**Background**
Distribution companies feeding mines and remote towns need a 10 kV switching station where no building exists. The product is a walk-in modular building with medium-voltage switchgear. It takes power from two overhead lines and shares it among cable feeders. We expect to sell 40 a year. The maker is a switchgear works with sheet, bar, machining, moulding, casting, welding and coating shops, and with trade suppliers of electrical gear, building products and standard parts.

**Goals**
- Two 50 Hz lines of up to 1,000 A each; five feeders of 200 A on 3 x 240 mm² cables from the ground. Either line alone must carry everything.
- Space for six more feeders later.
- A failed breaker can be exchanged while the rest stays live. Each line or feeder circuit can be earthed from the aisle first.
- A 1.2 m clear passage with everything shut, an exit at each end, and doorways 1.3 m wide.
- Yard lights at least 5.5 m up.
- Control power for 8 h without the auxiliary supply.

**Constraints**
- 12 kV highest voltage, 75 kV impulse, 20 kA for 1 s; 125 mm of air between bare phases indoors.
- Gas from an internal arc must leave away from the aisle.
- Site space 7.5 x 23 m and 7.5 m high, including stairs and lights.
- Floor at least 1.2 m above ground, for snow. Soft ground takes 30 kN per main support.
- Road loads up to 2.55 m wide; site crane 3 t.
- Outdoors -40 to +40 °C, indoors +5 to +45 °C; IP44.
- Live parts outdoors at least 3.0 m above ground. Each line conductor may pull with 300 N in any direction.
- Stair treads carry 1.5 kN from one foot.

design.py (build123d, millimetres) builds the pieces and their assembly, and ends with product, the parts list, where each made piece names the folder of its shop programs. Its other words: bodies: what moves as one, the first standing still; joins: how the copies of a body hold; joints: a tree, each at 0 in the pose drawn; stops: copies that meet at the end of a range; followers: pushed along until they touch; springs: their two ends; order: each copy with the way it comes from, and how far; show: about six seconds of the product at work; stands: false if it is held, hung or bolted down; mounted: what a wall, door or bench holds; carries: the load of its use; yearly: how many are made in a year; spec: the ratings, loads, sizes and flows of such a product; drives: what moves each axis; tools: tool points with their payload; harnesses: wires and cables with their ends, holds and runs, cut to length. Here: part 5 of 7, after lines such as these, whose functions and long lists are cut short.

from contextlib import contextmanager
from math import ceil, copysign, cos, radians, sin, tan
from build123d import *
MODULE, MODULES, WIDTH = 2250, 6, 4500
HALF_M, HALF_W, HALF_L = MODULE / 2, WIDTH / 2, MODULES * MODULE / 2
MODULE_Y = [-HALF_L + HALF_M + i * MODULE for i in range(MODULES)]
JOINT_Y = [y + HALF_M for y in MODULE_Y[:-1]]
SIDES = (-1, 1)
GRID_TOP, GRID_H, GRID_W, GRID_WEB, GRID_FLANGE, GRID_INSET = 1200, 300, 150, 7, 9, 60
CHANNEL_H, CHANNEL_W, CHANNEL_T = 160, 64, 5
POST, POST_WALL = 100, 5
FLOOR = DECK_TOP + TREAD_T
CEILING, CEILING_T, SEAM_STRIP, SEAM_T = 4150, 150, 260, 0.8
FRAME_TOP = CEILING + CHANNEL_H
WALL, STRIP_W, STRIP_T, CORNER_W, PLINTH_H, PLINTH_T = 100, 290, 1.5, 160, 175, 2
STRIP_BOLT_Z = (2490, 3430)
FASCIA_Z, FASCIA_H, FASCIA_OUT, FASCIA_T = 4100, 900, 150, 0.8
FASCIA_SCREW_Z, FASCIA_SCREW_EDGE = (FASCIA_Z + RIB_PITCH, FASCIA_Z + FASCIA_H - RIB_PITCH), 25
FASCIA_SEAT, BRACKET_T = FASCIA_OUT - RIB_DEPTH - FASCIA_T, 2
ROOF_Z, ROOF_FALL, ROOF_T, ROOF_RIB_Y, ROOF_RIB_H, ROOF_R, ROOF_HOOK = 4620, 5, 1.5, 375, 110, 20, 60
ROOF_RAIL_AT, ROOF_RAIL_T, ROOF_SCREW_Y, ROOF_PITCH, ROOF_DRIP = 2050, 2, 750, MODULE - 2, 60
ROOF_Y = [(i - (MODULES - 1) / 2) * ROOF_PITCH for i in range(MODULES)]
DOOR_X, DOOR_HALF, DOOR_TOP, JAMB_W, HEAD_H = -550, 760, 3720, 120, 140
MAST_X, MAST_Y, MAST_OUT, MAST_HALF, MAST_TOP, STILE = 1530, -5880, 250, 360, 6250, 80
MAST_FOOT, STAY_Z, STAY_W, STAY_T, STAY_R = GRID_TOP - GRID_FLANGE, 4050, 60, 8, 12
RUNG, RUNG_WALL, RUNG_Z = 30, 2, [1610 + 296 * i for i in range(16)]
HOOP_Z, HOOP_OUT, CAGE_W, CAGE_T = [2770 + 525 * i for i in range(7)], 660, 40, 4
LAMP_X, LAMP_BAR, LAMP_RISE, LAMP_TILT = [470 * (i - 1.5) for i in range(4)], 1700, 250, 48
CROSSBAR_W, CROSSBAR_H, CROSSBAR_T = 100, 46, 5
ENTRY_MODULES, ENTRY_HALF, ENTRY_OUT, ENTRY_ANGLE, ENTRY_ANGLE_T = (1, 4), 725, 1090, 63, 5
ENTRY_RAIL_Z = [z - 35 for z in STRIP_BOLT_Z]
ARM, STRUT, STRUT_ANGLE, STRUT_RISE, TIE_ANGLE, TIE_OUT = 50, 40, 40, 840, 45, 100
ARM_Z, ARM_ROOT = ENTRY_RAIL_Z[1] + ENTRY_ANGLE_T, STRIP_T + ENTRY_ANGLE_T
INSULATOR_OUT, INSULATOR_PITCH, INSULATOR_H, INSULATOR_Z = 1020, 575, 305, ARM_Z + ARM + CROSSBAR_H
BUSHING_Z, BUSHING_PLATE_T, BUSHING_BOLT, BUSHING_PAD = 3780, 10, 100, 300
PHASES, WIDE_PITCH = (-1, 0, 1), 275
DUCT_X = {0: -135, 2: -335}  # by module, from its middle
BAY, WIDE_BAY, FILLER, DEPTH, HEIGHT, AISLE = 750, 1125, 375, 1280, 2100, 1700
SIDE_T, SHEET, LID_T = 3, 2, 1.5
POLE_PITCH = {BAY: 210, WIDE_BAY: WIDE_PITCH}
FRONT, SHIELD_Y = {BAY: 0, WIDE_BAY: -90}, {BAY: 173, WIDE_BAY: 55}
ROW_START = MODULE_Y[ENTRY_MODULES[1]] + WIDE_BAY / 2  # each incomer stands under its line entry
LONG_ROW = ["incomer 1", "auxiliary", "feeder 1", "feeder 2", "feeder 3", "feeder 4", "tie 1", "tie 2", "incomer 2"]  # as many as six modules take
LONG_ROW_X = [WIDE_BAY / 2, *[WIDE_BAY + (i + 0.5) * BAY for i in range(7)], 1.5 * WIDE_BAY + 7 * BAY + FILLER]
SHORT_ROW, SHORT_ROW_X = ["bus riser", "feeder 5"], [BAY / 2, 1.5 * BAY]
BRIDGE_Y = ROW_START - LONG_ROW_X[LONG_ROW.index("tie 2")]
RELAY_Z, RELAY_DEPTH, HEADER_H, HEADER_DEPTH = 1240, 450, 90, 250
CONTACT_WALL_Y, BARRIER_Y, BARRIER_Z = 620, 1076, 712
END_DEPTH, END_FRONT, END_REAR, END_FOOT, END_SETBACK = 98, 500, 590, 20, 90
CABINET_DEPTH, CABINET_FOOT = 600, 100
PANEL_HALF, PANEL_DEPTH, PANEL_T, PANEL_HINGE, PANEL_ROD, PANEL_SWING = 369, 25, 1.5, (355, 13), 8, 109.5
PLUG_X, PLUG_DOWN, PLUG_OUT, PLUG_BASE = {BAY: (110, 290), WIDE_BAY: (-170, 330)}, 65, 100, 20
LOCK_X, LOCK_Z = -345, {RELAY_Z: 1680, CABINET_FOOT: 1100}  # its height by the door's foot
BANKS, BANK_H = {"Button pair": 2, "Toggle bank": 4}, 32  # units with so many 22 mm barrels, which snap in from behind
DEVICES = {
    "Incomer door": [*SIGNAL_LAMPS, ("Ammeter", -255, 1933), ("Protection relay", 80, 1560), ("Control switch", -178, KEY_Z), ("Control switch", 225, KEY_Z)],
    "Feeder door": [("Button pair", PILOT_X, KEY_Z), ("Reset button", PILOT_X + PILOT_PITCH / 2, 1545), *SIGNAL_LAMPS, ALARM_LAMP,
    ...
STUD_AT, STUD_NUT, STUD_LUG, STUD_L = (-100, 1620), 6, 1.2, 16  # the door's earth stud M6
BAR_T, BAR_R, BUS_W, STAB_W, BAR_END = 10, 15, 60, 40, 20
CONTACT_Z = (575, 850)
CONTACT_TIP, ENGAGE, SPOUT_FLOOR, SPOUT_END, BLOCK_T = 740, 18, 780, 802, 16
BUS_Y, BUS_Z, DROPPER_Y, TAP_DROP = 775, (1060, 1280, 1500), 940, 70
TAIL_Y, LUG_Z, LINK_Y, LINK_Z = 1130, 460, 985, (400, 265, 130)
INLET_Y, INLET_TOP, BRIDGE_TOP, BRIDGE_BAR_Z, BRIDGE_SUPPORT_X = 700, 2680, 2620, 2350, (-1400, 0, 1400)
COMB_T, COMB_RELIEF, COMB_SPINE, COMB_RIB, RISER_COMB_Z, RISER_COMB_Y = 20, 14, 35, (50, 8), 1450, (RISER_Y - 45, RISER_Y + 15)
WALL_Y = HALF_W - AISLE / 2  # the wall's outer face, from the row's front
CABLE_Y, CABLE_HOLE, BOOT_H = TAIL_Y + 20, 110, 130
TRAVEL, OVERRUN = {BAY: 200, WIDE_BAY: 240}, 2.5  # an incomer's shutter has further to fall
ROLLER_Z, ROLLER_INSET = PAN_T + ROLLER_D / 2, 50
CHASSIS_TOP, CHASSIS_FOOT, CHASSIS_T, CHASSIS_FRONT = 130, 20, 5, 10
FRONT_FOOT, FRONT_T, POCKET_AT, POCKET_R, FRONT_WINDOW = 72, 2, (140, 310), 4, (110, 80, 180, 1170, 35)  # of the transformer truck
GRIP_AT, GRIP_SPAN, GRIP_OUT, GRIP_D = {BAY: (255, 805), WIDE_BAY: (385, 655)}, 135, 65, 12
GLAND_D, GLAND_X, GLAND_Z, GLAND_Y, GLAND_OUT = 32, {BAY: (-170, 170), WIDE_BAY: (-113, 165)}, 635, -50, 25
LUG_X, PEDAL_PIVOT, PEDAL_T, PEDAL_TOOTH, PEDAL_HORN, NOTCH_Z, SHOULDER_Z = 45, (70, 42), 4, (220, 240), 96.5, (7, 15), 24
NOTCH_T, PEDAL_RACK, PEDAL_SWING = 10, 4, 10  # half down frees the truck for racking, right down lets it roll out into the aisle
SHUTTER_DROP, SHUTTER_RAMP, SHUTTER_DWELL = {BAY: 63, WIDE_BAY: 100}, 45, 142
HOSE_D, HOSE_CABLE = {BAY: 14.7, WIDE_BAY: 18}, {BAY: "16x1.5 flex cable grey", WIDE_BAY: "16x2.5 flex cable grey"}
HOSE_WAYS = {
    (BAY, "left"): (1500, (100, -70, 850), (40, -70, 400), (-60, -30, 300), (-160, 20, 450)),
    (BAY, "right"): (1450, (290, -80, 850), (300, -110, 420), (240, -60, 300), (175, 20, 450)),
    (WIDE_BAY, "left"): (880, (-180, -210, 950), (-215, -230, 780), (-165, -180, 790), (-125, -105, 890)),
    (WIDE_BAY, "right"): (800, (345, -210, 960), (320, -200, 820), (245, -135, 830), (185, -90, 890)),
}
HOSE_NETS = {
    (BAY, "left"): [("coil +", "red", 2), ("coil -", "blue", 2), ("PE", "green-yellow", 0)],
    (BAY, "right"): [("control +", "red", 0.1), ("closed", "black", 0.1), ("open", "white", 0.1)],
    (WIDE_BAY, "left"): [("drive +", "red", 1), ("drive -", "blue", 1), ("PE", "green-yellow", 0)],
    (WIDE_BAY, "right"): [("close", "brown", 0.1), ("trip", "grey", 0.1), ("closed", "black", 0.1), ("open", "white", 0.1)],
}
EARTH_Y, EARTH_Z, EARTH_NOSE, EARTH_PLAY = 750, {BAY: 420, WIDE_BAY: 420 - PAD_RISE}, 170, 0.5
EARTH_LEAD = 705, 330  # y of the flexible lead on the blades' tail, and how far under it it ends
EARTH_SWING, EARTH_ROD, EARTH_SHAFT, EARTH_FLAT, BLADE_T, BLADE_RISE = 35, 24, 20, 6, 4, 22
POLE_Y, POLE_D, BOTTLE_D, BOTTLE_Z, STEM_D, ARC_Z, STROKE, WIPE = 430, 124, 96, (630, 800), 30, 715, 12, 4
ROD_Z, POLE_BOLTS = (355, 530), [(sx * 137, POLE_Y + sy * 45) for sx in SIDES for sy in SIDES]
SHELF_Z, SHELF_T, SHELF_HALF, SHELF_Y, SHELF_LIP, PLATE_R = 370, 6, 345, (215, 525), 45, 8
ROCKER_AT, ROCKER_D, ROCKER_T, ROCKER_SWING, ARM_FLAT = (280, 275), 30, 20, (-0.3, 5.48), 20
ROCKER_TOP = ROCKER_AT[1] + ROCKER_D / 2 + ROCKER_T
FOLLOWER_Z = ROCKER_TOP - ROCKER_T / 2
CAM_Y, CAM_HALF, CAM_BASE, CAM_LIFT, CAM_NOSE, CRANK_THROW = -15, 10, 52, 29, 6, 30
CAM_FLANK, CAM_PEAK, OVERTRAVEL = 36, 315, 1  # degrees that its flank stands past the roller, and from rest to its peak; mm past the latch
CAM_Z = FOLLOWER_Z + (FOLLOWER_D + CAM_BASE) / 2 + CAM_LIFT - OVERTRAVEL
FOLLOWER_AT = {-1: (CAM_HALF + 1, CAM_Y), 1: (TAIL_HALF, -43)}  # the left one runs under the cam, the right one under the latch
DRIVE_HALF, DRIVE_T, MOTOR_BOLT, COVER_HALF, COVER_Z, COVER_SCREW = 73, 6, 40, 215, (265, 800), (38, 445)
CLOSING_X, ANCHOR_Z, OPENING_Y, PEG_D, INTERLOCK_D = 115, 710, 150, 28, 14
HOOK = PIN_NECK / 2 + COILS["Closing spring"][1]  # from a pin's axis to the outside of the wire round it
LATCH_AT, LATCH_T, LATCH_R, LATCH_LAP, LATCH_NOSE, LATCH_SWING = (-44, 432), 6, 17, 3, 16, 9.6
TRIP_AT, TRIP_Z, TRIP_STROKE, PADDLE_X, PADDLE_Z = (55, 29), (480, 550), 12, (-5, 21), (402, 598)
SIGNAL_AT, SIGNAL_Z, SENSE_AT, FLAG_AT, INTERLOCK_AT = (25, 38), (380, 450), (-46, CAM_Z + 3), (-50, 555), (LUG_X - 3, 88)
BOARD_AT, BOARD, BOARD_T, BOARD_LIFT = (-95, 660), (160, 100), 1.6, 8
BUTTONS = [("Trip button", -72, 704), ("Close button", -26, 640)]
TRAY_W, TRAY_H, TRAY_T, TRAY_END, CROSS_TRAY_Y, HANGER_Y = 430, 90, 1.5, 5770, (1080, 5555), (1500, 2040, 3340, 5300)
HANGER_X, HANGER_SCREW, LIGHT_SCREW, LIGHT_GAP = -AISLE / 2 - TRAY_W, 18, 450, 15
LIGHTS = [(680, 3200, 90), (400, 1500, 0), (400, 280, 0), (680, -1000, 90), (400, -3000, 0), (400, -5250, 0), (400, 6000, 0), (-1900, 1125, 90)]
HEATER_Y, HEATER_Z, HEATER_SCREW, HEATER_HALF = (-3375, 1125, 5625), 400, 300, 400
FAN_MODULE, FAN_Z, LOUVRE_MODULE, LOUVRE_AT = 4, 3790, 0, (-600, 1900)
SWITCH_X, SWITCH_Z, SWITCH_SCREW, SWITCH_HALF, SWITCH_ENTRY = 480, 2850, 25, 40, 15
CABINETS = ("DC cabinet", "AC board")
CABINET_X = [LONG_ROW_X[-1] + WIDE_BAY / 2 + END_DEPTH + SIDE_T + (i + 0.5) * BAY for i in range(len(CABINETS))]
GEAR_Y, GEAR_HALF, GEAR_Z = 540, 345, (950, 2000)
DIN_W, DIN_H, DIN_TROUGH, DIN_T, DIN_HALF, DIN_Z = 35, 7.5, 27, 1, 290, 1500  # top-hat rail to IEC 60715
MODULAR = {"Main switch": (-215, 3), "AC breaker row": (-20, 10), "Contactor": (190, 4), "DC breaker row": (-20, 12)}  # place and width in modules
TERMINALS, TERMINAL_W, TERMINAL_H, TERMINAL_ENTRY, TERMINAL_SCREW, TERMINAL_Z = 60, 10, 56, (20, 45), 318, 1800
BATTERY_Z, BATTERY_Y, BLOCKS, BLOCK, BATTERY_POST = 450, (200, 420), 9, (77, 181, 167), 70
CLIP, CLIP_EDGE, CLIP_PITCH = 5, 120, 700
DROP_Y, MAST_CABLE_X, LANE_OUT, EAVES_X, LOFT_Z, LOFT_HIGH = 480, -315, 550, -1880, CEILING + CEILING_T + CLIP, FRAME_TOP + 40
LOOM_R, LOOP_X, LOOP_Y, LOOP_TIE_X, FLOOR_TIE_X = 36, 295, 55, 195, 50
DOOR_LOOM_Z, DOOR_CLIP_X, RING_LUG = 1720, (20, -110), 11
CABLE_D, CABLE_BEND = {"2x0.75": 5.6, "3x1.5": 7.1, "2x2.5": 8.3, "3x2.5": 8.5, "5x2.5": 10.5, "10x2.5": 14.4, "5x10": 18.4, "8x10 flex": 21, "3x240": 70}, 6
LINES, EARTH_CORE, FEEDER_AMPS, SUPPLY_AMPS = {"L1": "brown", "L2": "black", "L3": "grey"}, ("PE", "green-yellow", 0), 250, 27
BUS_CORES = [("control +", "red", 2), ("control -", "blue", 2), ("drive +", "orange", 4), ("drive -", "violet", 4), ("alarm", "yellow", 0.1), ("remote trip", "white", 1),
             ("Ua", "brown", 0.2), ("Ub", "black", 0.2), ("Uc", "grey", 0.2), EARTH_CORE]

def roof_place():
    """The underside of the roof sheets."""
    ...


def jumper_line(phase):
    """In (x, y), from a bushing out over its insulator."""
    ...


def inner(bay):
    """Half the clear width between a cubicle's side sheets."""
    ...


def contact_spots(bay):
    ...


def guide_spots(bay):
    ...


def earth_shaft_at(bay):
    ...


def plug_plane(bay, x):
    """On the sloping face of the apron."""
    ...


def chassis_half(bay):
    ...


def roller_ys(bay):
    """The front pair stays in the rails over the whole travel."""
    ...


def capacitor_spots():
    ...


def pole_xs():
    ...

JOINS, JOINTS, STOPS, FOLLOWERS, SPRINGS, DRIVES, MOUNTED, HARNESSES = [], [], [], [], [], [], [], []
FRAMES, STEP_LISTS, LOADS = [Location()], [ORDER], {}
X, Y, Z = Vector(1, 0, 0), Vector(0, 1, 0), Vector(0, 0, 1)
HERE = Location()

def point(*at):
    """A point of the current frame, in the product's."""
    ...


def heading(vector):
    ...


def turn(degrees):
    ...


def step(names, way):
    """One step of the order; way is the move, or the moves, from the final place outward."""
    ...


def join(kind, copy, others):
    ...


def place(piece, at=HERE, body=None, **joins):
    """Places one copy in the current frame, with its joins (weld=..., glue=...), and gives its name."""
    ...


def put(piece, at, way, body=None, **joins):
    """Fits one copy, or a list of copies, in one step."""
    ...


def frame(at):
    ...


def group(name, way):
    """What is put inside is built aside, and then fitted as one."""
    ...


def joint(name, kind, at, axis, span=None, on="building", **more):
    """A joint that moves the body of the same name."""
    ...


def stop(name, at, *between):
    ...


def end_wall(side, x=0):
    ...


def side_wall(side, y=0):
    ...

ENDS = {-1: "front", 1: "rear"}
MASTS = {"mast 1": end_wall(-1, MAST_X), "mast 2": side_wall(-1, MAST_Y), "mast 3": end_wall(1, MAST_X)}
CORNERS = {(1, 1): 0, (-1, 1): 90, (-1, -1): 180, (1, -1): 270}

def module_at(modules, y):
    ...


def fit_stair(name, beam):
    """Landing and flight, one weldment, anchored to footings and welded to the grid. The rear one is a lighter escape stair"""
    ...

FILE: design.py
def fit_roof(modules):
    for half, bays in zip(SIDES, (modules[:MODULES // 2], modules[MODULES // 2:])):
        for piece in ("Low roof rail", "High roof rail"):
            put(piece, Pos(0, half * 1.5 * ROOF_PITCH), Z * 700, weld=[m["roof", s] for m in bays for s in SIDES])
    with frame(roof_place()):
        sheet = []
        for y in reversed(ROOF_Y):
            sheet = put("Roof sheet", Pos(0, y), Z * 700, glue=sheet)  # the lap is bedded in butyl sealant
        put("Roof screw", [Pos(sx * ROOF_RAIL_AT, y + sy * ROOF_SCREW_Y, ROOF_T) for y in ROOF_Y for sx, sy in CORNERS], Z * 700)


def fit_fascia(modules):
    def hang(piece, at):
        with frame(at):
            sheet = put(piece, HERE, Y * -500)
            spots = [Pos(s * (MODULE - FASCIA_SCREW_EDGE), -FASCIA_SEAT - FASCIA_T, z) * Rot(90, 0, 0) for s in SIDES for z in FASCIA_SCREW_Z]
            put("Sheet screw", spots, Y * -500)
        return sheet

    for sx, sy in CORNERS:
        end, inner = (modules[0], modules[2]) if sy < 0 else (modules[-1], modules[-3])
        put("Fascia bracket", [side_wall(sx, sy * (HALF_L - POST / 2)), end_wall(sy, sx * (HALF_W - POST / 2))], Z * 1000, weld=end["post", sx, sy])
        put("Fascia bracket", side_wall(sx, sy * MODULE), Z * 1000, weld=inner["post", sx, sy])
    ends = {s: hang("End fascia", end_wall(s)) for s in SIDES}
    sides = {(s, k): hang("Side fascia", side_wall(s, 2 * k * MODULE)) for s in SIDES for k in (-1, 0, 1)}
    for sx, sy in CORNERS:
        at = Pos(sx * (HALF_W + FASCIA_OUT), sy * (HALF_L + FASCIA_OUT), FASCIA_Z + FASCIA_H / 2) * Rot(90 - 90 * sy, 90 - 90 * sx, 0)
        put("Fascia corner", at, Vector(sx, sy) * 400, glue=[ends[sy], sides[sx, sy]])


def fit_mast(name, outriggers, stay):
    out, reach = Y * -1200, MAST_HALF + STILE / 2 + CAGE_T
    with group(name, out):
        stiles = [put("Mast stile", Pos(s * MAST_HALF, -MAST_OUT, MAST_FOOT), out, weld=[foot, stay]) for s, foot in zip(SIDES, outriggers)]
        put("Mast rung", [Pos(0, -MAST_OUT - (STILE + RUNG) / 2, z) for z in RUNG_Z], out, weld=stiles)
        heights = HOOP_Z[::2] if name == "mast 3" else HOOP_Z
        hoops = put("Cage hoop", [Pos(0, 0, z) for z in heights], out, weld=stiles)
        put("Cage strap", [Pos(0, -HOOP_OUT) * turn(a) * Pos(reach, 0) for a in (0, -90, 180)], out, weld=hoops)
        with frame(Pos(0, -MAST_OUT, MAST_TOP)):
            put("Floodlight bar", HERE, Z * 200, weld=stiles)
            LOADS[name] = stiles[0], put("Floodlight", [Pos(x, 0) * turn(180) for x in LAMP_X], Z * 500)
            for x, lamp in zip(LAMP_X, LOADS[name][1]):
                put("Bolt M10", Pos(x, 0, -CROSSBAR_T) * Rot(180, 0, 0), [Z * -70, out], glue=lamp)  # thread locker


def fit_entry(name, panel):
    """Bracket, bushings, insulators and jumpers of one overhead line entry; gives the stays of its hood."""
    out, up = Y * -1300, Z * 2400
    with group(name, out):
        low, high = put("Entry rail", [Pos(0, -STRIP_T, z) for z in ENTRY_RAIL_Z], out)
        put("Bushing plate", HERE, up, weld=high, glue=panel)
        arms, stays = [], []
        for s in SIDES:
            with frame(Pos(s * ENTRY_HALF, 0)):
                upright = put("Entry upright", Pos(0, -ARM_ROOT - STRUT / 2, ENTRY_RAIL_Z[0] + ENTRY_ANGLE_T), out, weld=[low, high])
                arms.append(put("Entry arm", Pos(0, 0, ARM_Z + ARM / 2), out, weld=high))
                put("Entry strut", Pos(0, -ARM_ROOT - STRUT, ARM_Z - STRUT_RISE) * turn(180) * Rot(STRUT_ANGLE, 0, 0), out, weld=[upright, arms[-1]])
                stays.append(put("Hood stay", Pos(0, -TIE_OUT, ARM_Z + ARM) * turn(180) * Rot(TIE_ANGLE, 0, 0), up, weld=arms[-1]))
        put("Insulator beam", Pos(0, -INSULATOR_OUT, INSULATOR_Z), up, weld=arms)
    put("Bolt M10", [Pos(s * (HALF_M - POST / 2), -ARM_ROOT, z) * Rot(90, 0, 0) for s in SIDES for z in STRIP_BOLT_Z], out)
    put("Wall bushing", [Pos(p * WIDE_PITCH, -BUSHING_PLATE_T, BUSHING_Z) for p in PHASES], [Y * -400, Z * 200, out])
    spots = [Pos(p * WIDE_PITCH, -BUSHING_PLATE_T - 12, BUSHING_Z + s * BUSHING_BOLT) * Rot(90, 0, 0) for p in PHASES for s in SIDES]
    put("Flange bolt", spots, [Y * -500, Z * 250, out])
    for p, phase in zip(PHASES, "ABC"):
        foot = Pos(p * INSULATOR_PITCH, -INSULATOR_OUT, INSULATOR_Z)
        with group(f"{name} jumper {phase}", [Z * 20, out]):
            put("Line insulator", foot, up)
            put("Outer jumper" if p else "Middle jumper", Pos(p * WIDE_PITCH, 0, BUSHING_Z + BAR_T) * Rot(0, 180 * (p < 0), 0), Y * 200)
        put("Bolt M16", foot * Pos(0, 0, -CROSSBAR_T) * Rot(180, 0, 0), Z * -1200)
        put("Bar bolt", Pos(p * WIDE_PITCH, jumper_line(0)[0][1] - BAR_END, BUSHING_Z + 1.5 * BAR_T), up)
    return stays


def fit_duct(name, panel):
    with group(name, Y * -1300):
        trough = put("Duct trough", HERE, Z * 100)
        put("Duct back", HERE, Y * 500, weld=trough, glue=panel)
    MOUNTED.append(trough)


def fit_outside(grid, modules):
    """All that is added on site round the closed modules."""
    end_beams = {s: grid[s * (HALF_L - GRID_INSET)] for s in SIDES}
    seats = [(end_beams[-1], modules[0]["roof", -1]), (grid[-1, -1], modules[0]["roof end", -1]), (end_beams[1], modules[-1]["roof", 1])]
    holds = []
    for at, (beam, roof) in zip(MASTS.values(), seats):
        with frame(at):
            holds.append((put("Mast outrigger", [Pos(s * MAST_HALF, 0, MAST_FOOT - STILE / 2) for s in SIDES], Y * -500, weld=beam),
                          put("Mast stay", HERE, Y * -500, weld=roof)))
    fit_fascia(modules)
    for (name, at), hold in zip(MASTS.items(), holds):
        with frame(at):
            fit_mast(name, *hold)
    for i in ENTRY_MODULES:
        put("Entry hood", side_wall(1, MODULE_Y[i]), Z * 1000, weld=modules[i]["stays"])
    for n, (i, x) in enumerate(DUCT_X.items(), 1):
        with frame(side_wall(1, MODULE_Y[i] + x)):
            fit_duct(f"cable duct {n}", modules[i]["wall", 1])
    for side, name in ENDS.items():
        with frame(end_wall(side, DOOR_X)):
            fit_stair(f"{name} stair", end_beams[side])


def long_row(x=0):
    return Pos(AISLE / 2, ROW_START - x, FLOOR) * turn(-90)


def short_row(x=0):
    return Pos(-AISLE / 2, BRIDGE_Y - BAY / 2 + x, FLOOR) * turn(90)


FACING_FRONT, FACING_BACK, FACING_RIGHT = Rot(90, 0, 0), Rot(-90, 0, 0), Rot(0, 90, 0)


def sized(piece, bay):
    return piece if bay == BAY else "Wide " + piece.lower()


def bay_of(name):
    return WIDE_BAY if name.startswith("incomer") else BAY


def fit_instrument_door(name, piece, rod, foot, case):
    """Gives the door, its earth stud, and its devices as (copy, piece, x, z)."""
    body, lock, spindle = f"{name} door", f"{name} lock", (LOCK_X, 0, LOCK_Z[foot])
    with group(body, Y * -400):
        door = put(piece, HERE, Y * -100, body)
        stud = put("Earth stud", Pos(STUD_AT[0], PANEL_T, STUD_AT[1]) * FACING_BACK, Y * 100, body, weld=door)
        devices = [(put(device, Pos(x, 0, z) * FACING_FRONT, Y * (200 if device in BANKS else -200), body, snap=door), device, x, z) for device, x, z in DEVICES[piece]]
    put(rod, Pos(*PANEL_HINGE, foot), Z * (HEIGHT - foot + 50), weld=case)
    latch = put("Door lock", Pos(*spindle) * FACING_FRONT, Y * -400, lock)
    STEP_LISTS[-1][-1]["turn"] = {"at": point(*spindle), "axis": heading(Y), "angle": 90}
    joint(body, "hinge", (*PANEL_HINGE, foot), Z, (0, PANEL_SWING), after={lock: 90})
    joint(lock, "hinge", spindle, -Y, on=body, holds_by=[latch, door])
    return door, stud, devices


def fit_earthing_switch(name, bay, side, wall):
    shaft, blades = f"{name} earthing shaft", f"{name} earthing blades"
    x, z = earth_shaft_at(bay)
    put(sized("Blade pivot", bay), Pos(-inner(bay), EARTH_Y, EARTH_Z[bay]) * FACING_RIGHT, X * -bay, weld=side)
    comb = put(sized("Earthing blades", bay), Pos(0, EARTH_Y, EARTH_Z[bay]), X * -bay, blades)
    cam = put("Earthing cam", Pos(x, 0, z), X * -100, shaft)
    put("Earthing shaft" if bay == BAY else "Long earthing shaft", Pos(x, 0, z), Y * -1500, shaft, weld=cam)
    joint(shaft, "hinge", (x, CONTACT_WALL_Y, z), Y, (0, 180), after={**opened(name), f"{name} pedal": PEDAL_RACK, f"{name} truck": TRAVEL[bay]}, holds_by="hand")  # it stays at the cam's dead centres, with no detent
    joint(blades, "hinge", (0, EARTH_Y, EARTH_Z[bay]), X, (0, EARTH_SWING))
    FOLLOWERS.append({"joint": blades, "between": [comb, cam], "toward": -1})
    lay_earthing_lead(name, bay, comb, wall)


def fit_branches(name, bay, block, sides):
    """Current transformers, fixed contacts and branch bars; gives the transformers by phase."""
    pitch, back = POLE_PITCH[bay], Y * 700
    poles, lengths = [Pos(p * pitch, 0) for p in PHASES], ("Short", "Middle", "Long")
    if bay == WIDE_BAY:
        cores = put("Ring transformer", [at * Pos(0, 0, CONTACT_Z[0]) for at in poles], back, glue=block)
        put("Fixed contact", [Pos(x, 0, z) for x, z in contact_spots(bay)], Y * -950)
        step([place(f"{length} dropper", at) for length, at in zip(lengths, poles)], back)
        put("Riser support", Pos(0, 0, RISER_COMB_Z), X * -(bay + 50), glue=sides)
        put("Line riser", poles, back)
        put("Bar bolt", [Pos(x, SPOUT_END + BAR_T, z) * FACING_BACK for x, z in contact_spots(bay)], [Y * 40, X * -bay])
        return dict(zip(PHASES, cores))
    cores = []
    step([place(f"{length} bus stab", at, glue=block) for length, at in zip(lengths, poles)], back)  # potted in the spouts
    if name not in ("auxiliary", "tie 2"):
        cores = put("Tie transformer" if name == "tie 1" else "Current transformer", [Pos(s * pitch, 0, CONTACT_Z[0]) for s in SIDES], back, glue=block)
    if name != "auxiliary":
        put("Cable stab", poles, back, glue=block)
    return dict(zip(SIDES, cores))


def fit_breaker(name, truck, chassis, shield):
    """An incomer's vacuum breaker: rocker, wipe springs, rods and three poles. Gives what its drive gives."""
    rocker, up = f"{name} rocker", Z * 1000
    shelf = put("Pole shelf", HERE, up, truck, weld=chassis)
    put("Spring peg", Pos(0, OPENING_Y, CHASSIS_TOP), up, truck, weld=chassis)
    spring = put("Opening spring", Pos(0, OPENING_Y, CHASSIS_TOP), up, truck)
    SPRINGS.append({"copy": spring, "from": [truck, point(0, OPENING_Y, CHASSIS_TOP)], "to": [rocker, point(0, OPENING_Y, ROCKER_TOP - ROCKER_T)]})
    for s in SIDES:
        put("Main bush", Pos(s * (SHELF_HALF - SHELF_T), *ROCKER_AT) * Rot(0, -90 * s, 0), [X * -s * 20, Y * 500], truck, press=shelf)
    plate = put("Rocker", HERE, Y * 800, rocker)
    put("Main shaft", Pos(-SHELF_HALF - 3, *ROCKER_AT) * FACING_RIGHT, X * 1000, rocker, weld=plate)
    put("Interlock rod", Pos(*INTERLOCK_AT, ROCKER_TOP - ROCKER_T) * Rot(180, 0, 0), Z * -300, rocker, weld=plate)
    put("Position flag", HERE, Y * -300, rocker, weld=plate)
    rollers = [put("Cam follower", Pos(*at, FOLLOWER_Z) * Rot(0, 90 * s, 0), X * s * 600, rocker, glue=plate) for s, at in FOLLOWER_AT.items()]  # thread locker
    casting = put("Pole casting", HERE, up, truck)
    put("Pole bolt", [Pos(*at, SHELF_Z + 20) for at in POLE_BOLTS], up, truck, glue=shelf)  # thread locker
    for x, phase in zip(pole_xs(), "ABC"):
        pole = f"{name} pole {phase}"
        with frame(Pos(x, POLE_Y)):
            spring = put("Contact spring", Pos(0, 0, ROCKER_TOP), up, rocker)
            SPRINGS.append({"copy": spring, "from": [rocker, point(0, 0, ROCKER_TOP)], "to": [pole, point(0, 0, ROD_Z[0])]})
            rod = put("Drive rod", HERE, up, pole)
            bolt = put("Wipe bolt", Pos(0, 0, ROCKER_TOP - ROCKER_T - WIPE) * Rot(180, 0, 0), [Z * -110, Y * 300], pole, glue=rod)  # set to the wipe, with thread locker
            put("Lower arm", Pos(0, -POLE_Y, CONTACT_Z[0]), Y * 400, truck, glue=casting)
            step([place("Interrupter bottle", HERE, truck, glue=casting), place("Moving contact", HERE, pole)], up)
            put("Upper arm", Pos(0, -POLE_Y, CONTACT_Z[1]), Y * 400, truck)
            put("Stem bolt", Pos(0, 0, CONTACT_Z[1] + ARM_FLAT), up, truck)
            put("Tulip", [Pos(0, -POLE_Y, z) for z in CONTACT_Z], Y * 100, truck)
            joint(pole, "slide", (0, 0, ARC_Z), Z, (-STROKE, 0), on=truck)
            FOLLOWERS.append({"joint": pole, "between": [bolt, plate], "toward": 1})
    return fit_drive(name, truck, shield, shelf, plate, rollers)

def fit_drive(name, truck, shield, shelf, plate, rollers):
    """Motor, closing spring and cam; trip latch and coil; switches, board and cover. Gives the hoses' glands, each with the board."""
    drive, shaft, trip, catch, rocker, signal = [f"{name} {part}" for part in ("drive", "cam shaft", "trip", "latch", "rocker", "signal")]
    up, out = Z * 1000, Y * -300
    bracket = put("Drive bracket", HERE, Y * -400, truck, weld=[shield, shelf])
    cheek = put("Drive cheek", HERE, Y * -400, truck, weld=[shield, shelf, bracket])
    put("Spring anchor", Pos(0, CAM_Y, ANCHOR_Z), X * 100, truck, weld=cheek)
    gear = {"sensor": put("Charge sensor", HERE, [Y * 20, up], truck)}
    with frame(Pos(0, CAM_Y, CAM_Z)):
        cam = put("Closing cam", HERE, up, shaft)
        hub = put("Cam shaft", HERE, X * -700, shaft, press=cam)
        put("Cam bush", Pos(DRIVE_HALF, 0) * FACING_RIGHT, X * 600, truck, press=cheek)
        with group(f"{name} crank", X * 600):
            put("Crank pin", Pos(0, 0, CRANK_THROW), X * 100, shaft, press=put("Spring crank", HERE, X * 100, shaft, press=hub))
        motor = [place("Gearmotor case", HERE, truck), place("Gearmotor shaft", HERE, drive)]
        step(motor, X * -700)
        put("Bolt M8", [Pos(DRIVE_T - DRIVE_HALF, 0, s * MOTOR_BOLT) * FACING_RIGHT for s in SIDES], [X * 25, Y * 35, up], truck, glue=motor[0])  # thread locker
        spring = put("Closing spring", Pos(CLOSING_X, 0, CRANK_THROW - HOOK) * turn(90), X * 600, truck)
        SPRINGS.append({"copy": spring, "from": [shaft, point(CLOSING_X, 0, CRANK_THROW)], "to": [truck, point(CLOSING_X, 0, ANCHOR_Z - CAM_Z)]})
        for body in (drive, shaft):
            joint(body, "hinge", (0, 0, 0), X, on=truck)
    latch = put("Trip latch", HERE, [Z * 170, out], catch)
    put("Latch screw", Pos(DRIVE_HALF - DRIVE_T, *LATCH_AT) * Rot(0, -90, 0), [X * -30, up], truck)
    magnet = [place("Trip coil", HERE, truck), place("Trip plunger", HERE, trip)]
    step(magnet, [Y * -10, X * -16, up])
    switch = [place("Signal switch", HERE, truck), place("Signal plunger", HERE, signal)]
    step(switch, [Y * -10, Z * 14, X * -3, Z * 14, X * -7, up])
    joint(trip, "slide", (*TRIP_AT, TRIP_Z[0]), -Z, (0, TRIP_STROKE), on=truck)
    joint(catch, "hinge", (DRIVE_HALF - DRIVE_T, *LATCH_AT), -X, (0, LATCH_SWING), on=truck)
    joint(rocker, "hinge", (0, *ROCKER_AT), -X, ROCKER_SWING, on=truck, holds_by=[latch, rollers[1]], after={trip: TRIP_STROKE})
    stop(rocker, ROCKER_SWING[1], rollers[0], cam)
    joint(signal, "slide", (*SIGNAL_AT, SIGNAL_Z[0]), Z, (-OVERTRAVEL, 25 - OVERTRAVEL), on=truck)
    FOLLOWERS[-len(PHASES):-len(PHASES)] = [{"joint": shaft, "between": [hub, motor[1]], "pushed": True}, {"joint": catch, "between": [latch, magnet[1]], "pushed": True},
                                            {"joint": rocker, "between": [rollers[0], cam], "pushed": True}, {"joint": signal, "between": [switch[1], plate], "toward": -1}]
    DRIVES.append({"joint": drive, "by": motor, "rated": 70, "peak": 140, "speed": 48, "brake": False})
    DRIVES.append({"joint": trip, "by": magnet, "rated": 300, "peak": 300, "speed": 500, "brake": False})
    carrier = put("Board carrier", HERE, out, truck)
    board = put("Drive board", Pos(BOARD_AT[0], SHIELD_Y[WIDE_BAY] - BOARD_LIFT, BOARD_AT[1]) * FACING_FRONT, out, truck, snap=carrier)
    gear.update(motor=motor[0], coil=magnet[0], switch=switch[0], cans=put("Trip capacitor", [Pos(*at, CHASSIS_TOP) for at in capacitor_spots()], [Z * 30, out], truck))
    with group(f"{name} drive cover", out):
        cover = put("Drive cover", HERE, out, truck)
        gear["buttons"] = [place(piece, Pos(x, FRONT[WIDE_BAY], z) * FACING_FRONT, truck, snap=cover) for piece, x, z in BUTTONS]
        step(gear["buttons"], Y * -200)
        glands = put("Hose gland", [Pos(x, GLAND_Y, COVER_Z[1]) for x in GLAND_X[WIDE_BAY]], Z * 300, truck, snap=cover)
    put("Button screw", [Pos(s * COVER_SCREW[0], FRONT[WIDE_BAY], COVER_SCREW[1]) * FACING_FRONT for s in SIDES], Y * -200, truck)
    wire_drive(name, board, shield, gear)
    return [(gland, board) for gland in glands]


def opened(name):
    """What has to move before a truck's pedal can."""
    return {f"{name} trip": TRIP_STROKE, f"{name} rocker": ROCKER_SWING[1]} if bay_of(name) == WIDE_BAY else {}


def lay_hoses(name, bay, cubicle, loads, after):
    """The two control cables that hang from the apron's plugs to the truck, with slack for the racking stroke."""
    for side, x, gland_x, plug, load in zip(("left", "right"), PLUG_X[bay], GLAND_X[bay], cubicle["plugs"], loads):
        mouth, nets = plug_plane(bay, x).offset(PLUG_OUT), HOSE_NETS[bay, side]
        ends = {"plug": {"on": cubicle["apron"], "drawn": plug, "by": "heavy-duty 16", "at": point(*mouth.origin), "out": heading(mouth.z_dir),
                         "keyed": f"coding pin at the {side}", "fitted_in_place": True}}
        length, *bows = HOSE_WAYS[bay, side]
        run, holds, inside = ["plug", length, *[point(*at) for at in bows]], {}, {"runs": []}
        if bay == BAY:
            ends["truck"] = {"on": load, "by": "lead", "at": point(gland_x, SHIELD_Y[BAY] - PANEL_DEPTH - GLAND_OUT, GLAND_Z), "out": heading(-Y)}
        else:
            (gland, board), block, z = load, "J1" if side == "left" else "J2", COVER_Z[1] - 30
            holds["gland"] = {"by": gland, **fork((gland_x, GLAND_Y, COVER_Z[1] + 6), -Z)}
            ends["truck"], ends["board"] = {"by": "strip", "body": f"{name} truck", **fork((gland_x, GLAND_Y, z), -Z)}, board_end(board, block)
            run += ["gland", 36]
            tails = rounded([ends["truck"]["at"], point(gland_x, GLAND_Y, z - 22), point(*block_mouth(block, 40)), ends["board"]["at"]], LOOM_R / 2)
            inside = {"runs": [{"via": ["truck", *tails, "board"], "dressed": True}],
                      "wires": wires(name, [(net, f"2.5 mm2 flex {colour}", amps, "truck", "board") for net, colour, amps in nets])}
        cores = [[net_of(name, net), str(pin), str(pin), colour, amps] for pin, (net, colour, amps) in enumerate(nets, 1)]
        hose = {"kind": HOSE_CABLE[bay], "d": HOSE_D[bay], "from": "plug", "to": "truck", "cores": cores}
        HARNESSES.append({"name": f"{name} {side} hose", "after": after, "ends": ends, "holds": holds, **inside, "runs": [[*run, "truck"], *inside["runs"]], "cables": [hose]})


def fit_truck(name, bay, cubicle):
    """Gives the chassis."""
    truck, pedal, front = f"{name} truck", f"{name} pedal", FRONT[bay]
    with group(truck, Y * -1200):
        chassis = put(sized("Chassis", bay), HERE, Z * 200, truck)
        if bay == BAY:
            cubicle["unit"] = put("Auxiliary transformer" if name == "auxiliary" else "Feeder breaker", HERE, Z * 200, truck)
        with group(f"{name} front", Y * -300):
            if name == "auxiliary":
                with frame(Pos(0, CHASSIS_FRONT - PANEL_DEPTH)):
                    shield = put("Auxiliary front", HERE, Y * -100, truck, weld=chassis)
                    put("Auxiliary band", HERE, Y * -100, truck, weld=shield)
                    put("Auxiliary pocket", Pos(POCKET_AT[0], FRONT_T, POCKET_AT[1]) * turn(180), Y * 100, truck, weld=shield)
                    put("Truck handle", [Pos(s * 240, 0, 950) * Rot(0, 90, 0) for s in SIDES], Y * -100, truck, weld=shield)
                    put("Sight glass", Pos(FRONT_WINDOW[2], 0, FRONT_WINDOW[3]) * FACING_FRONT, Y * -100, truck, snap=shield)
            else:
                shield = put(sized("Shield", bay), HERE, Y * -300, truck, weld=chassis)
                put("Truck handle", [Pos(s * GRIP_AT[bay][0], SHIELD_Y[bay], GRIP_AT[bay][1]) for s in SIDES], Y * -300, truck, weld=shield)
                if bay == BAY:
                    put("Shield panel", Pos(0, SHIELD_Y[bay]), Y * -300, truck, weld=shield)
        for s in SIDES:
            put("Track roller", [Pos(s * chassis_half(bay), y, ROLLER_Z) * Rot(0, 90 * s, 0) for y in roller_ys(bay)], X * s * 100, truck, glue=chassis)  # thread locker
        loads = fit_breaker(name, truck, chassis, shield) if bay == WIDE_BAY else 2 * [cubicle["unit"]]
    latch = put("Pedal", Pos(LUG_X + 0.2, front), [X * 8, Z * 9, Y * -60, Z * 9, Y * -700], pedal)
    screw = put("Pedal screw", Pos(LUG_X, front + PEDAL_PIVOT[0], PEDAL_PIVOT[1]) * FACING_RIGHT, [X * 60, Z * 111, Y * -700], truck, glue=chassis)  # thread locker
    joint(pedal, "hinge", (LUG_X, front + PEDAL_PIVOT[0], PEDAL_PIVOT[1]), X, (0, PEDAL_SWING), on=truck, holds_by="hand", after=opened(name))
    stop(truck, 0, chassis, cubicle["wall"])
    stop(truck, TRAVEL[bay] + OVERRUN, latch, cubicle["rail"])
    if name != "auxiliary":
        lay_hoses(name, bay, cubicle, loads, screw)
    return chassis


def fit_cubicle(name, left, right_piece):
    """Built aside on its right side sheet, and pushed against its neighbour's. Gives the copies that others are fixed to."""
    bay, c = bay_of(name), {"left": left}
    aside, front, shutter = X * -(bay + 50), FRONT[bay], f"{name} shutter"
    # The range is the racking stroke; unplugged, and with its pedal right down, the truck rolls on into the aisle
    joint(f"{name} truck", "slide", (0, CONTACT_WALL_Y, ROLLER_Z), -Y, (0, TRAVEL[bay] + OVERRUN), after={**opened(name), f"{name} pedal": PEDAL_RACK})
    with group(name, [X * 200, Z * 3200]):
        c["right"] = put(right_piece, Pos(bay / 2, 0), aside)
        sides = [left, c["right"]]
        pan = put(sized("Floor pan", bay), HERE, aside, weld=sides)
        c["rail"] = put(sized("Notch rail", bay), Pos(0, front), Z * HEIGHT, weld=pan)
        c["wall"] = put(sized("Contact wall", bay), HERE, aside, weld=sides)
        if name != "auxiliary":
            c["apron"] = put(sized("Apron", bay), HERE, aside, weld=sides)
        if bay == WIDE_BAY:
            c["shelf"] = put("Relay shelf", HERE, aside, weld=sides)
            cheeks = put("Relay box side", [Pos(s * BAY / 2, front, (RELAY_Z + HEIGHT) / 2) * Rot(0, 90 + 90 * s, 0) for s in SIDES], Z * 900, weld=c["shelf"])
            c["box"] = put("Relay box", Pos(0, front), Z * 900, weld=cheeks)
        else:
            c["box"] = put("Relay box", HERE, aside, weld=sides)
        c["strip"] = put("Terminal strip", Pos(0, front + RELAY_DEPTH - SHEET, TERMINAL_Z), Y * -900)
        block = put(sized("Spout block", bay), HERE, Y * 700)
        plate = put(sized("Shutter", bay), HERE, aside, shutter)
        put("Guide screw", [Pos(x, CONTACT_WALL_Y, z) * FACING_FRONT for x, z in guide_spots(bay)], Y * -1100)
        c["transformers"] = fit_branches(name, bay, block, sides)
        put(sized("Bus barrier", bay), HERE, aside, weld=sides)
        if name.startswith(("incomer", "feeder")):
            fit_earthing_switch(name, bay, c["right"], c["wall"])
        with frame(Pos(0, front)):
            door = "Incomer door" if bay == WIDE_BAY else {"auxiliary": "Auxiliary door", "tie 2": "Plain door"}.get(name, "Feeder door")
            c["door"], c["stud"], c["devices"] = fit_instrument_door(name, door, "Door rod", RELAY_Z, c["box"])
            c["frame"], c["back"] = FRAMES[-1], RELAY_DEPTH - SHEET
        if name != "auxiliary":
            c["plugs"] = put("Control plug", [plug_plane(bay, x).location for x in PLUG_X[bay]], plug_plane(bay, 0).z_dir * 700, snap=c["apron"])
    with frame(Pos(0, front)):
        wire_cubicle(name, bay, c, door)
    chassis = fit_truck(name, bay, c)
    joint(shutter, "slide", (0, CONTACT_WALL_Y, BARRIER_Z), Z, (-SHUTTER_DROP[bay], 0))
    FOLLOWERS.append({"joint": shutter, "between": [plate, chassis], "toward": -1})
    return c


def fit_busbars(piece, names, spots, way):
    """Threaded through the row from its end, and bolted from above, the lowest first."""
    for p, z in zip(PHASES, BUS_Z):
        put(piece, Pos(p * POLE_PITCH[BAY], BUS_Y, z), way)
        put("Bar bolt", [Pos(x + p * POLE_PITCH[bay_of(name)], BUS_Y, z + BAR_T / 2) for name, x in zip(names, spots)], Z * 2200)


def close_cubicle(name, c, module, earth_bar):
    bay = bay_of(name)
    if name != "tie 1":
        join("weld", c["right"], earth_bar)
    if name.startswith("feeder"):
        lay_feeder_cable(name, put("Cable termination", HERE, [Y * 20, Z * 70, Y * 45, Z * 3200], glue=module["tread"]), c["right"])
    way, seats = [Y * 5, Z * 3200], [c["left"], c["right"], module["deck"]]
    if bay == WIDE_BAY:
        put("Wide back sheet", HERE, way, weld=seats)
        c["roof"] = put("Wide relief roof", HERE, Z * 1000, weld=c["wall"])
    else:
        c["roof"] = put("Bridge roof" if name in ("tie 2", "bus riser") else "Relief roof", HERE, way, weld=[c["wall"], *seats])


def fit_end_covers(x, side, front, sheet, plain=False):
    """The blue covers at the left (-1) or right (1) end of a row; gives the front one."""
    def at(y):
        return Pos(x + side * (SIDE_T / 2 + END_DEPTH), front + y) * turn(90 * side)
    if plain:
        return put("Plain end cover", at((END_FRONT + END_REAR) / 2), Z * 3200, weld=sheet)
    put("Rear end cover", at(END_FRONT + END_REAR / 2), Z * 3200, weld=sheet)
    return put("Front end cover" if side < 0 else "Mirrored end cover", at(END_FRONT / 2), Z * 3200, weld=sheet)


def fit_bridge(roofs):
    up = Z * 2200
    with frame(Pos(0, BRIDGE_Y, FLOOR)):
        floor = put("Bridge floor", HERE, up, weld=roofs)
        sides = put("Bridge side", [Pos(0, s * (BAY / 2 - SIDE_T + SHEET / 2)) for s in SIDES], up, weld=floor)
        put("Bridge support", [Pos(x, 0) for x in BRIDGE_SUPPORT_X], up, glue=floor)
        for p, z, length in zip(PHASES, BUS_Z, ("Long", "Middle", "Short")):
            with frame(Pos(0, p * POLE_PITCH[BAY])):
                put(f"{length} bridge bar", HERE, up)
                put("Bar bolt", Pos(AISLE / 2 + DROPPER_Y + 1.5 * BAR_T, 0, BUS_Z[1 - p] - TAP_DROP) * FACING_RIGHT, [X * 40, up])
                put("Bar bolt", Pos(-AISLE / 2 - BUS_Y, 0, z + 1.5 * BAR_T), [Z * 40, Y * 80, up])
        put("Bridge cover", HERE, up, weld=sides)


def fit_cabinets(cover):
    """The battery cabinet and the AC board, beyond the second incomer; gives them by name."""
    up, out, cabinets = Z * 3200, Y * -900, {}
    left = put("Cabinet side", Pos(CABINET_X[0] - BAY / 2, 0), up, weld=cover)
    for name, x, gear in zip(CABINETS, CABINET_X, (["DC breaker row"], ["Main switch", "AC breaker row", "Contactor"])):
        with frame(Pos(x, 0)):
            c = cabinets[name] = {"frame": FRAMES[-1], "back": GEAR_Y, "box": put("Cabinet case", HERE, up, weld=left)}
            with group(f"{name} plate", out):
                c["plate"] = put("Gear plate", HERE, out, weld=c["box"])
                rail = put("DIN rail", Pos(0, GEAR_Y - DIN_H, DIN_Z), out, weld=c["plate"])  # spot welds
                if name == "DC cabinet":
                    c["charger"] = put("Battery charger", Pos(0, GEAR_Y), out)
                c.update({piece: put(piece, Pos(MODULAR[piece][0], GEAR_Y - DIN_H, DIN_Z), out, snap=rail) for piece in gear})
                c["strip"] = put("Terminal strip", Pos(0, GEAR_Y, TERMINAL_Z), out)
            held = [c["box"]]
            if name == "DC cabinet":
                held.append(put("Battery shelf", HERE, out, weld=left))
            left = put("Cabinet side", Pos(BAY / 2, 0), up, weld=held)
            if name == "DC cabinet":
                c["strings"] = [put("Battery string", Pos(0, y, BATTERY_Z) * turn(a), [Z * 50, out], rests=held[-1]) for y, a in zip(reversed(BATTERY_Y), (180, 0))]
            c["door"], c["stud"], c["devices"] = fit_instrument_door(name, "Cabinet door", "Cabinet door rod", CABINET_FOOT, c["box"])
            wire_cabinet(name, c)
    c["riser"] = put("Cable riser", Pos(CABINET_X[1], 0), up, weld=c["box"])
    return cabinets


def fit_headers(cubicles):
    """They cover the cables on the relay boxes; gives the long one."""
    rows = [("Single header", long_row(LONG_ROW_X[i]) * Pos(0, FRONT[WIDE_BAY]), [LONG_ROW[i]]) for i in (0, -1)]
    rows += [("Double header", long_row(sum(CABINET_X) / 2), CABINETS), ("Double header", short_row(BAY), SHORT_ROW), ("Long header", long_row(LONG_ROW_X[4]), LONG_ROW[1:-1])]
    return [put(piece, at * Pos(0, 0, HEIGHT), Z * 3200, weld=[cubicles[name]["box"] for name in names]) for piece, at, names in rows][-1]


def fit_switchgear(modules):
    """Both rows with their busbars, tie, bridge and trays; gives the cubicles by name."""
    cubicles, up = {}, Z * 3200

    def module():
        return module_at(modules, point(0, 0, 0)[1])

    with frame(long_row()):
        earth = put("Long earth bar", HERE, up, weld=[m["deck"] for m in modules[1:-1]])
        first = side = put("Row end sheet", HERE, up, weld=earth)
        for name, x in zip(LONG_ROW, LONG_ROW_X):
            if name == "incomer 2":
                with frame(Pos(x - WIDE_BAY / 2 - FILLER / 2, 0)):
                    filler = [put("Filler front", HERE, up, weld=side), put("Filler back", HERE, up, weld=[side, module()["deck"]])]
                side = put("Wide side sheet", Pos(x - WIDE_BAY / 2, 0), up, weld=filler)
            piece = {"incomer 1": "Wide side sheet", "tie 1": "Tie side sheet", "incomer 2": "Row end sheet"}.get(name, "Side sheet")
            with frame(Pos(x, 0)):
                cubicles[name] = fit_cubicle(name, side, piece)
            side = cubicles[name]["right"]
        fit_busbars("First busbar", LONG_ROW[:-2], LONG_ROW_X[:-2], X * -8500)
        fit_busbars("Second busbar", LONG_ROW[-2:], LONG_ROW_X[-2:], X * 5200)
        for p, piece in zip(PHASES, ("Upper tie link", "Middle tie link", "Lower tie link")):
            with frame(Pos(LONG_ROW_X[LONG_ROW.index("tie 1")] + p * POLE_PITCH[BAY], 0)):
                put(piece, HERE, [Y * 130, X * -(90 + 70 * p), Y * 600])
                put("Tie bolt", [Pos(x, TAIL_Y + 1.5 * BAR_T, LUG_Z) * FACING_BACK for x in (0, BAY)], [Y * 40, up])
        for name, x in zip(LONG_ROW, LONG_ROW_X):
            with frame(Pos(x, 0)):
                close_cubicle(name, cubicles[name], module(), earth)
        end = LONG_ROW_X[-1] + WIDE_BAY / 2
        long_cover = fit_end_covers(0, -1, END_SETBACK, first)
        cubicles.update(fit_cabinets(fit_end_covers(end, 1, END_SETBACK, side, plain=True)))
    with frame(short_row()):
        earth = put("Short earth bar", HERE, up, weld=[m["deck"] for m in modules[1:3]])
        first = put("Side sheet", HERE, up, weld=earth)
        front = put("Riser front", Pos(SHORT_ROW_X[0], 0), up, weld=first)
        cubicles["bus riser"] = {"left": first, "right": put("Side sheet", Pos(BAY, 0), up, weld=front), "wall": front, "box": front}
        with frame(Pos(SHORT_ROW_X[1], 0)):
            cubicles["feeder 5"] = fit_cubicle("feeder 5", cubicles["bus riser"]["right"], "Side sheet")
        fit_busbars("Short row busbar", SHORT_ROW[1:], SHORT_ROW_X[1:], X * -6000)
        for name, x in zip(SHORT_ROW, SHORT_ROW_X):
            with frame(Pos(x, 0)):
                close_cubicle(name, cubicles[name], module(), earth)
        fit_end_covers(0, -1, 0, first, plain=True)
        short_cover = fit_end_covers(2 * BAY, 1, 0, cubicles["feeder 5"]["right"])
    with frame(Pos(0, 0, FLOOR + HEIGHT)):
        trays = {"main": put("Main tray", Pos(-(AISLE + TRAY_W) / 2, BRIDGE_Y + 1.5 * BAY), up, weld=short_cover),
                 "end": put("End tray", Pos((AISLE + TRAY_W) / 2, ROW_START), up, weld=long_cover)}
        trays.update(enumerate(put("Cross tray", [Pos(AISLE / 2, y) * turn(90) for y in CROSS_TRAY_Y], up, weld=trays["main"])))
    wire_rows(cubicles, trays, trays[1])
    join("weld", trays[1], trays["end"])
    join("weld", trays[0], fit_headers(cubicles))
    fit_bridge([cubicles[name]["roof"] for name in ("tie 2", "bus riser")])
    return cubicles, trays["main"]


def fit_inlet(cubicle):
    """Joins the risers to the wall bushings, and boxes them in."""
    up = Z * 1000
    put("Bar bolt", [Pos(p * WIDE_PITCH, WALL_Y - BUSHING_PAD, BUSHING_Z - FLOOR + BAR_T / 2) for p in PHASES], up)
    put("Inlet box", HERE, up, weld=[cubicle["left"], cubicle["right"]])


def fit_room(modules, tray):
    """Heaters and ceiling strips go in from above; each ceiling panel brings its lights and hangers with it."""
    for n, y in enumerate(HEATER_Y, 1):
        LOADS[f"heater {n}"] = put("Wall heater", side_wall(-1, y) * Pos(0, WALL, FLOOR + HEATER_Z), [X * 100, Z * 3200])
    LOADS["fan"] = put("Wall fan", side_wall(-1, MODULE_Y[FAN_MODULE]) * Pos(0, 0, FAN_Z), X * -400, glue=modules[FAN_MODULE]["wall", -1])  # foamed in
    put("Inlet louvre", side_wall(-1, MODULE_Y[LOUVRE_MODULE]) * Pos(LOUVRE_AT[0], 0, LOUVRE_AT[1]), X * -400, glue=modules[LOUVRE_MODULE]["wall", -1])
    LOADS["lights"] = put("Light switch", Pos(SWITCH_X, WALL - HALF_L, SWITCH_Z), [Y * 100, Z * 2000])
    for y, before, behind in zip(JOINT_Y, modules, modules[1:]):
        put("Ceiling strip", Pos(0, y, CEILING), [Z * -10, Y * -300, Z * 400], glue=[before["roof", 1], behind["roof", -1]])
    for nth, middle, m in zip(("First", "Second", "Third", "Fourth", "Fifth", "Sixth"), MODULE_Y, modules):
        with group(f"{nth.lower()} ceiling", Z * 1100):
            m["ceiling"] = put(f"{nth} ceiling panel", Pos(0, middle, CEILING), Z * 100, glue=[m["roof", s] for s in SIDES])
            for x, y, angle in LIGHTS:
                if abs(y - middle) < HALF_M:
                    LOADS[x, y] = put("Ceiling light", Pos(x, y, CEILING) * turn(angle), Z * -150)
            for y in HANGER_Y:
                if abs(y - middle) < HALF_M:
                    put("Tray hanger", Pos(HANGER_X, y, CEILING), Z * -150, weld=tray)


# ---------------------------------------------------------------- wiring
def terminal(on, at, out, row=X, pitch=6, by="screw"):
    return {"on": on, "by": by, "at": point(*at), "out": heading(out), "row": heading(row), "pitch": pitch}


def strip_end(c, x, side=1, level=0):
    """The terminals about x on a strip, from above (1) or below (-1), at the rear (0) or front (1) level."""
    return terminal(c["strip"], (x, c["back"] - TERMINAL_ENTRY[level], TERMINAL_Z + side * TERMINAL_H / 2), Z * side, pitch=TERMINAL_W)


def open_end(at, out):
    """Where a cable goes on into the site's trench."""
    return {"by": "open", "at": point(*at), "out": heading(out.normalized())}


def fork(at, along):
    return {"at": point(*at), "along": heading(along)}


def clip(on, at, along):
    """A bonded cable clip."""
    return {"by": "glue", "on": on, **fork(at, along)}


def tie(on, at, along):
    return {"tie": on, **fork(at, along)}


def corners(*spots):
    return [point(*at) for at in spots]


def clip_spots(start, end):
    """One near each corner, the others evenly between."""
    way, span = (end - start).normalized(), (end - start).length - 2 * CLIP_EDGE
    count = ceil(span / CLIP_PITCH)
    return [start + way * (CLIP_EDGE + span * i / count) for i in range(count + 1)] if span > CLIP_EDGE else [(start + end) / 2]


def leg(on, start, end):
    """A straight stretch from corner to corner, clipped to this copy."""
    a, b = Vector(*start), Vector(*end)
    return [point(*a), *[clip(on, at, (b - a).normalized()) for at in clip_spots(a, b)], point(*b)]


def rounded(line, radius):
    """The free length along these points, and the points that lead it round each corner on this radius, or as near to it as there is room for."""
    spots = [Vector(*at) for at in line]
    legs = [b - a for a, b in zip(spots, spots[1:])]
    rooms = [way.length * (0.7 if i in (0, len(legs) - 1) else 0.45) for i, way in enumerate(legs)]
    length, points = sum(way.length for way in legs), []
    for corner, a, b, *room in zip(spots[1:], legs, legs[1:], rooms, rooms[1:]):
        a, b, swing = a.normalized(), b.normalized(), radians(a.get_angle(b))
        if swing > 0.01:
            back = min(max(radius * tan(swing / 2), radius / 2), *room)
            length -= back * (2 - swing / tan(swing / 2))
            points += [corner - a * back, corner + (b - a).normalized() * back * tan(swing / 4), corner + b * back]
    return [ceil(length), *[[round(v, 1) for v in at] for at in points]]


def wire_start(end):
    return Vector(*end["at"]) + Vector(*end["out"]) * RING_LUG if end.get("by", "").startswith("ring") else end["at"]


def harness(name, ends, ways, radius, after, loops=(), cover=None, **conductors):
    """Each way lists names of ends, holds and corners. Single wires are dressed along them; loops hang free, in spiral wrap."""
    holds, runs = [], []
    for way in (*ways, *loops):
        via, line = [], []
        for item in way:
            if isinstance(item, list):
                line.append(item)
                continue
            if isinstance(item, dict) and item not in holds:
                holds.append(item)
            label, at = (item, wire_start(ends[item])) if isinstance(item, str) else (f"hold {holds.index(item) + 1}", item["at"])
            via += [*rounded([*line, at], radius * (2 if way in loops else 1)), label] if line else [label]
            line = [at]
        wrap = "grey spiral" if way in loops else cover
        runs.append({"via": via, "cover": wrap} if wrap else {"via": via, "cover": "ties", "dressed": True} if "wires" in conductors else via)
    HARNESSES.append({"name": name, "after": after, "ends": ends, "holds": {f"hold {n}": hold for n, hold in enumerate(holds, 1)}, "runs": runs, **conductors})


def cable(name, kind, cores, start, way, finish, after, cover=None):
    """One cable from unit to unit; its cores are (net, colour, amps)."""
    d = CABLE_D[kind]
    cores = [[net, str(pin), str(pin), colour, amps] for pin, (net, colour, amps) in enumerate(cores, 1)]
    harness(name, {"source": start, "load": finish}, [["source", *way, "load"]], CABLE_BEND * d, after, cover=cover,
            cables=[{"kind": f"{kind} cable", "d": d, "from": "source", "to": "load", "cores": cores}])


def net_of(cubicle, net):
    return net if cubicle in CABINETS or net in [name for name, *_ in BUS_CORES] else f"{cubicle} {net}"


def wires(cubicle, table):
    """Each net links its ends in turn, and takes the next free pin of each."""
    pins, found = {}, []
    for net, wire, amps, *ends in table:
        pins.update({end: pins.get(end, 0) + 1 for end in ends})
        names = {end: net if end == "board" else net_of(cubicle, net) for end in ends}
        found += [[">".join(dict.fromkeys([names[a], names[b]])), f"{a}.{pins[a]}", f"{b}.{pins[b]}", wire, amps] for a, b in zip(ends, ends[1:])]
    return found


def single_phase(net, amps):
    return [(net, "brown", amps), ("N", "blue", amps), EARTH_CORE]


def lay_feeder_cable(name, kit, side_sheet):
    """The first length of the outgoing cable, and the bond of its screens just above the earth bar."""
    cores = [(f"{name} {line}", colour, FEEDER_AMPS) for line, colour in LINES.items()]
    cable(f"{name} cable", "3x240", cores, terminal(kit, (0, CABLE_Y, 0), -Z, by="mould"), [], open_end((-25, CABLE_Y, -2 * CHANNEL_H), X + Z * 6), kit)
    low, high = BOOT_H - 15, (CABLE_Y + 80, BOOT_H + 70)
    ends = {"boot": terminal(kit, (CABLE_HOLE / 2 + 2, CABLE_Y, low), X, Z, by="lead"), "sheet": terminal(side_sheet, (inner(BAY), *high), -X, Z, by="weld")}
    harness(f"{name} screen bond", ends, [["boot", *corners((150, CABLE_Y, low), (280, *high)), "sheet"]], LOOM_R, kit, wires=[["PE", "boot.1", "sheet.1", "25 mm2 green-yellow"]])


def lay_earthing_lead(name, bay, blades, wall):
    """Takes the fault current, 20 kA for 1 s, from the blades' tail to the housing, so that none passes the pivot."""
    x, (y, drop), top = 75 - inner(bay), EARTH_LEAD, EARTH_Z[bay] + BLADE_RISE - BLADE_T / 2
    ends = {"blades": terminal(blades, (x, y, top), -Z, by="weld"), "wall": terminal(wall, (x, CONTACT_WALL_Y + SHEET, top - drop), Y, by="weld")}
    bow = corners((x, y, top - 90), (x, y + 130, top - drop + 110), (x, y + 50, top - drop))
    length, *points = rounded([ends["blades"]["at"], *bow, ends["wall"]["at"]], 2 * LOOM_R)
    HARNESSES.append({"name": f"{name} earthing lead", "after": blades, "ends": ends, "holds": {}, "runs": [["blades", length, *points, "wall"]],
                      "wires": [["PE", "blades.1", "wall.1", "120 mm2 flex silicone green-yellow"]]})


def loft(modules, *spots):
    """Over the ceiling panels from corner to corner, clipped to them and to each roof beam that it crosses."""
    way = []
    for start, end in zip(spots, spots[1:]):
        a, b = Vector(*start[:2], LOFT_Z), Vector(*end[:2], LOFT_Z)
        along = (b - a).normalized()
        seats = [(at, module_at(modules, at.Y)["ceiling"]) for at in clip_spots(a, b) if all(abs(at.Y - y) > 3 * CHANNEL_W for y in JOINT_Y)]
        seats += [(a + along * (y - CLIP - a.Y) / along.Y + Z * (FRAME_TOP + CLIP - LOFT_Z), m["roof", 1]) for y, m in zip(JOINT_Y, modules) if (y - a.Y) * (y - b.Y) < 0]
        way += [*[clip(on, at, along) for at, on in sorted(seats, key=lambda seat: seat[0].dot(along))], point(*b)]
    return way[:-1]
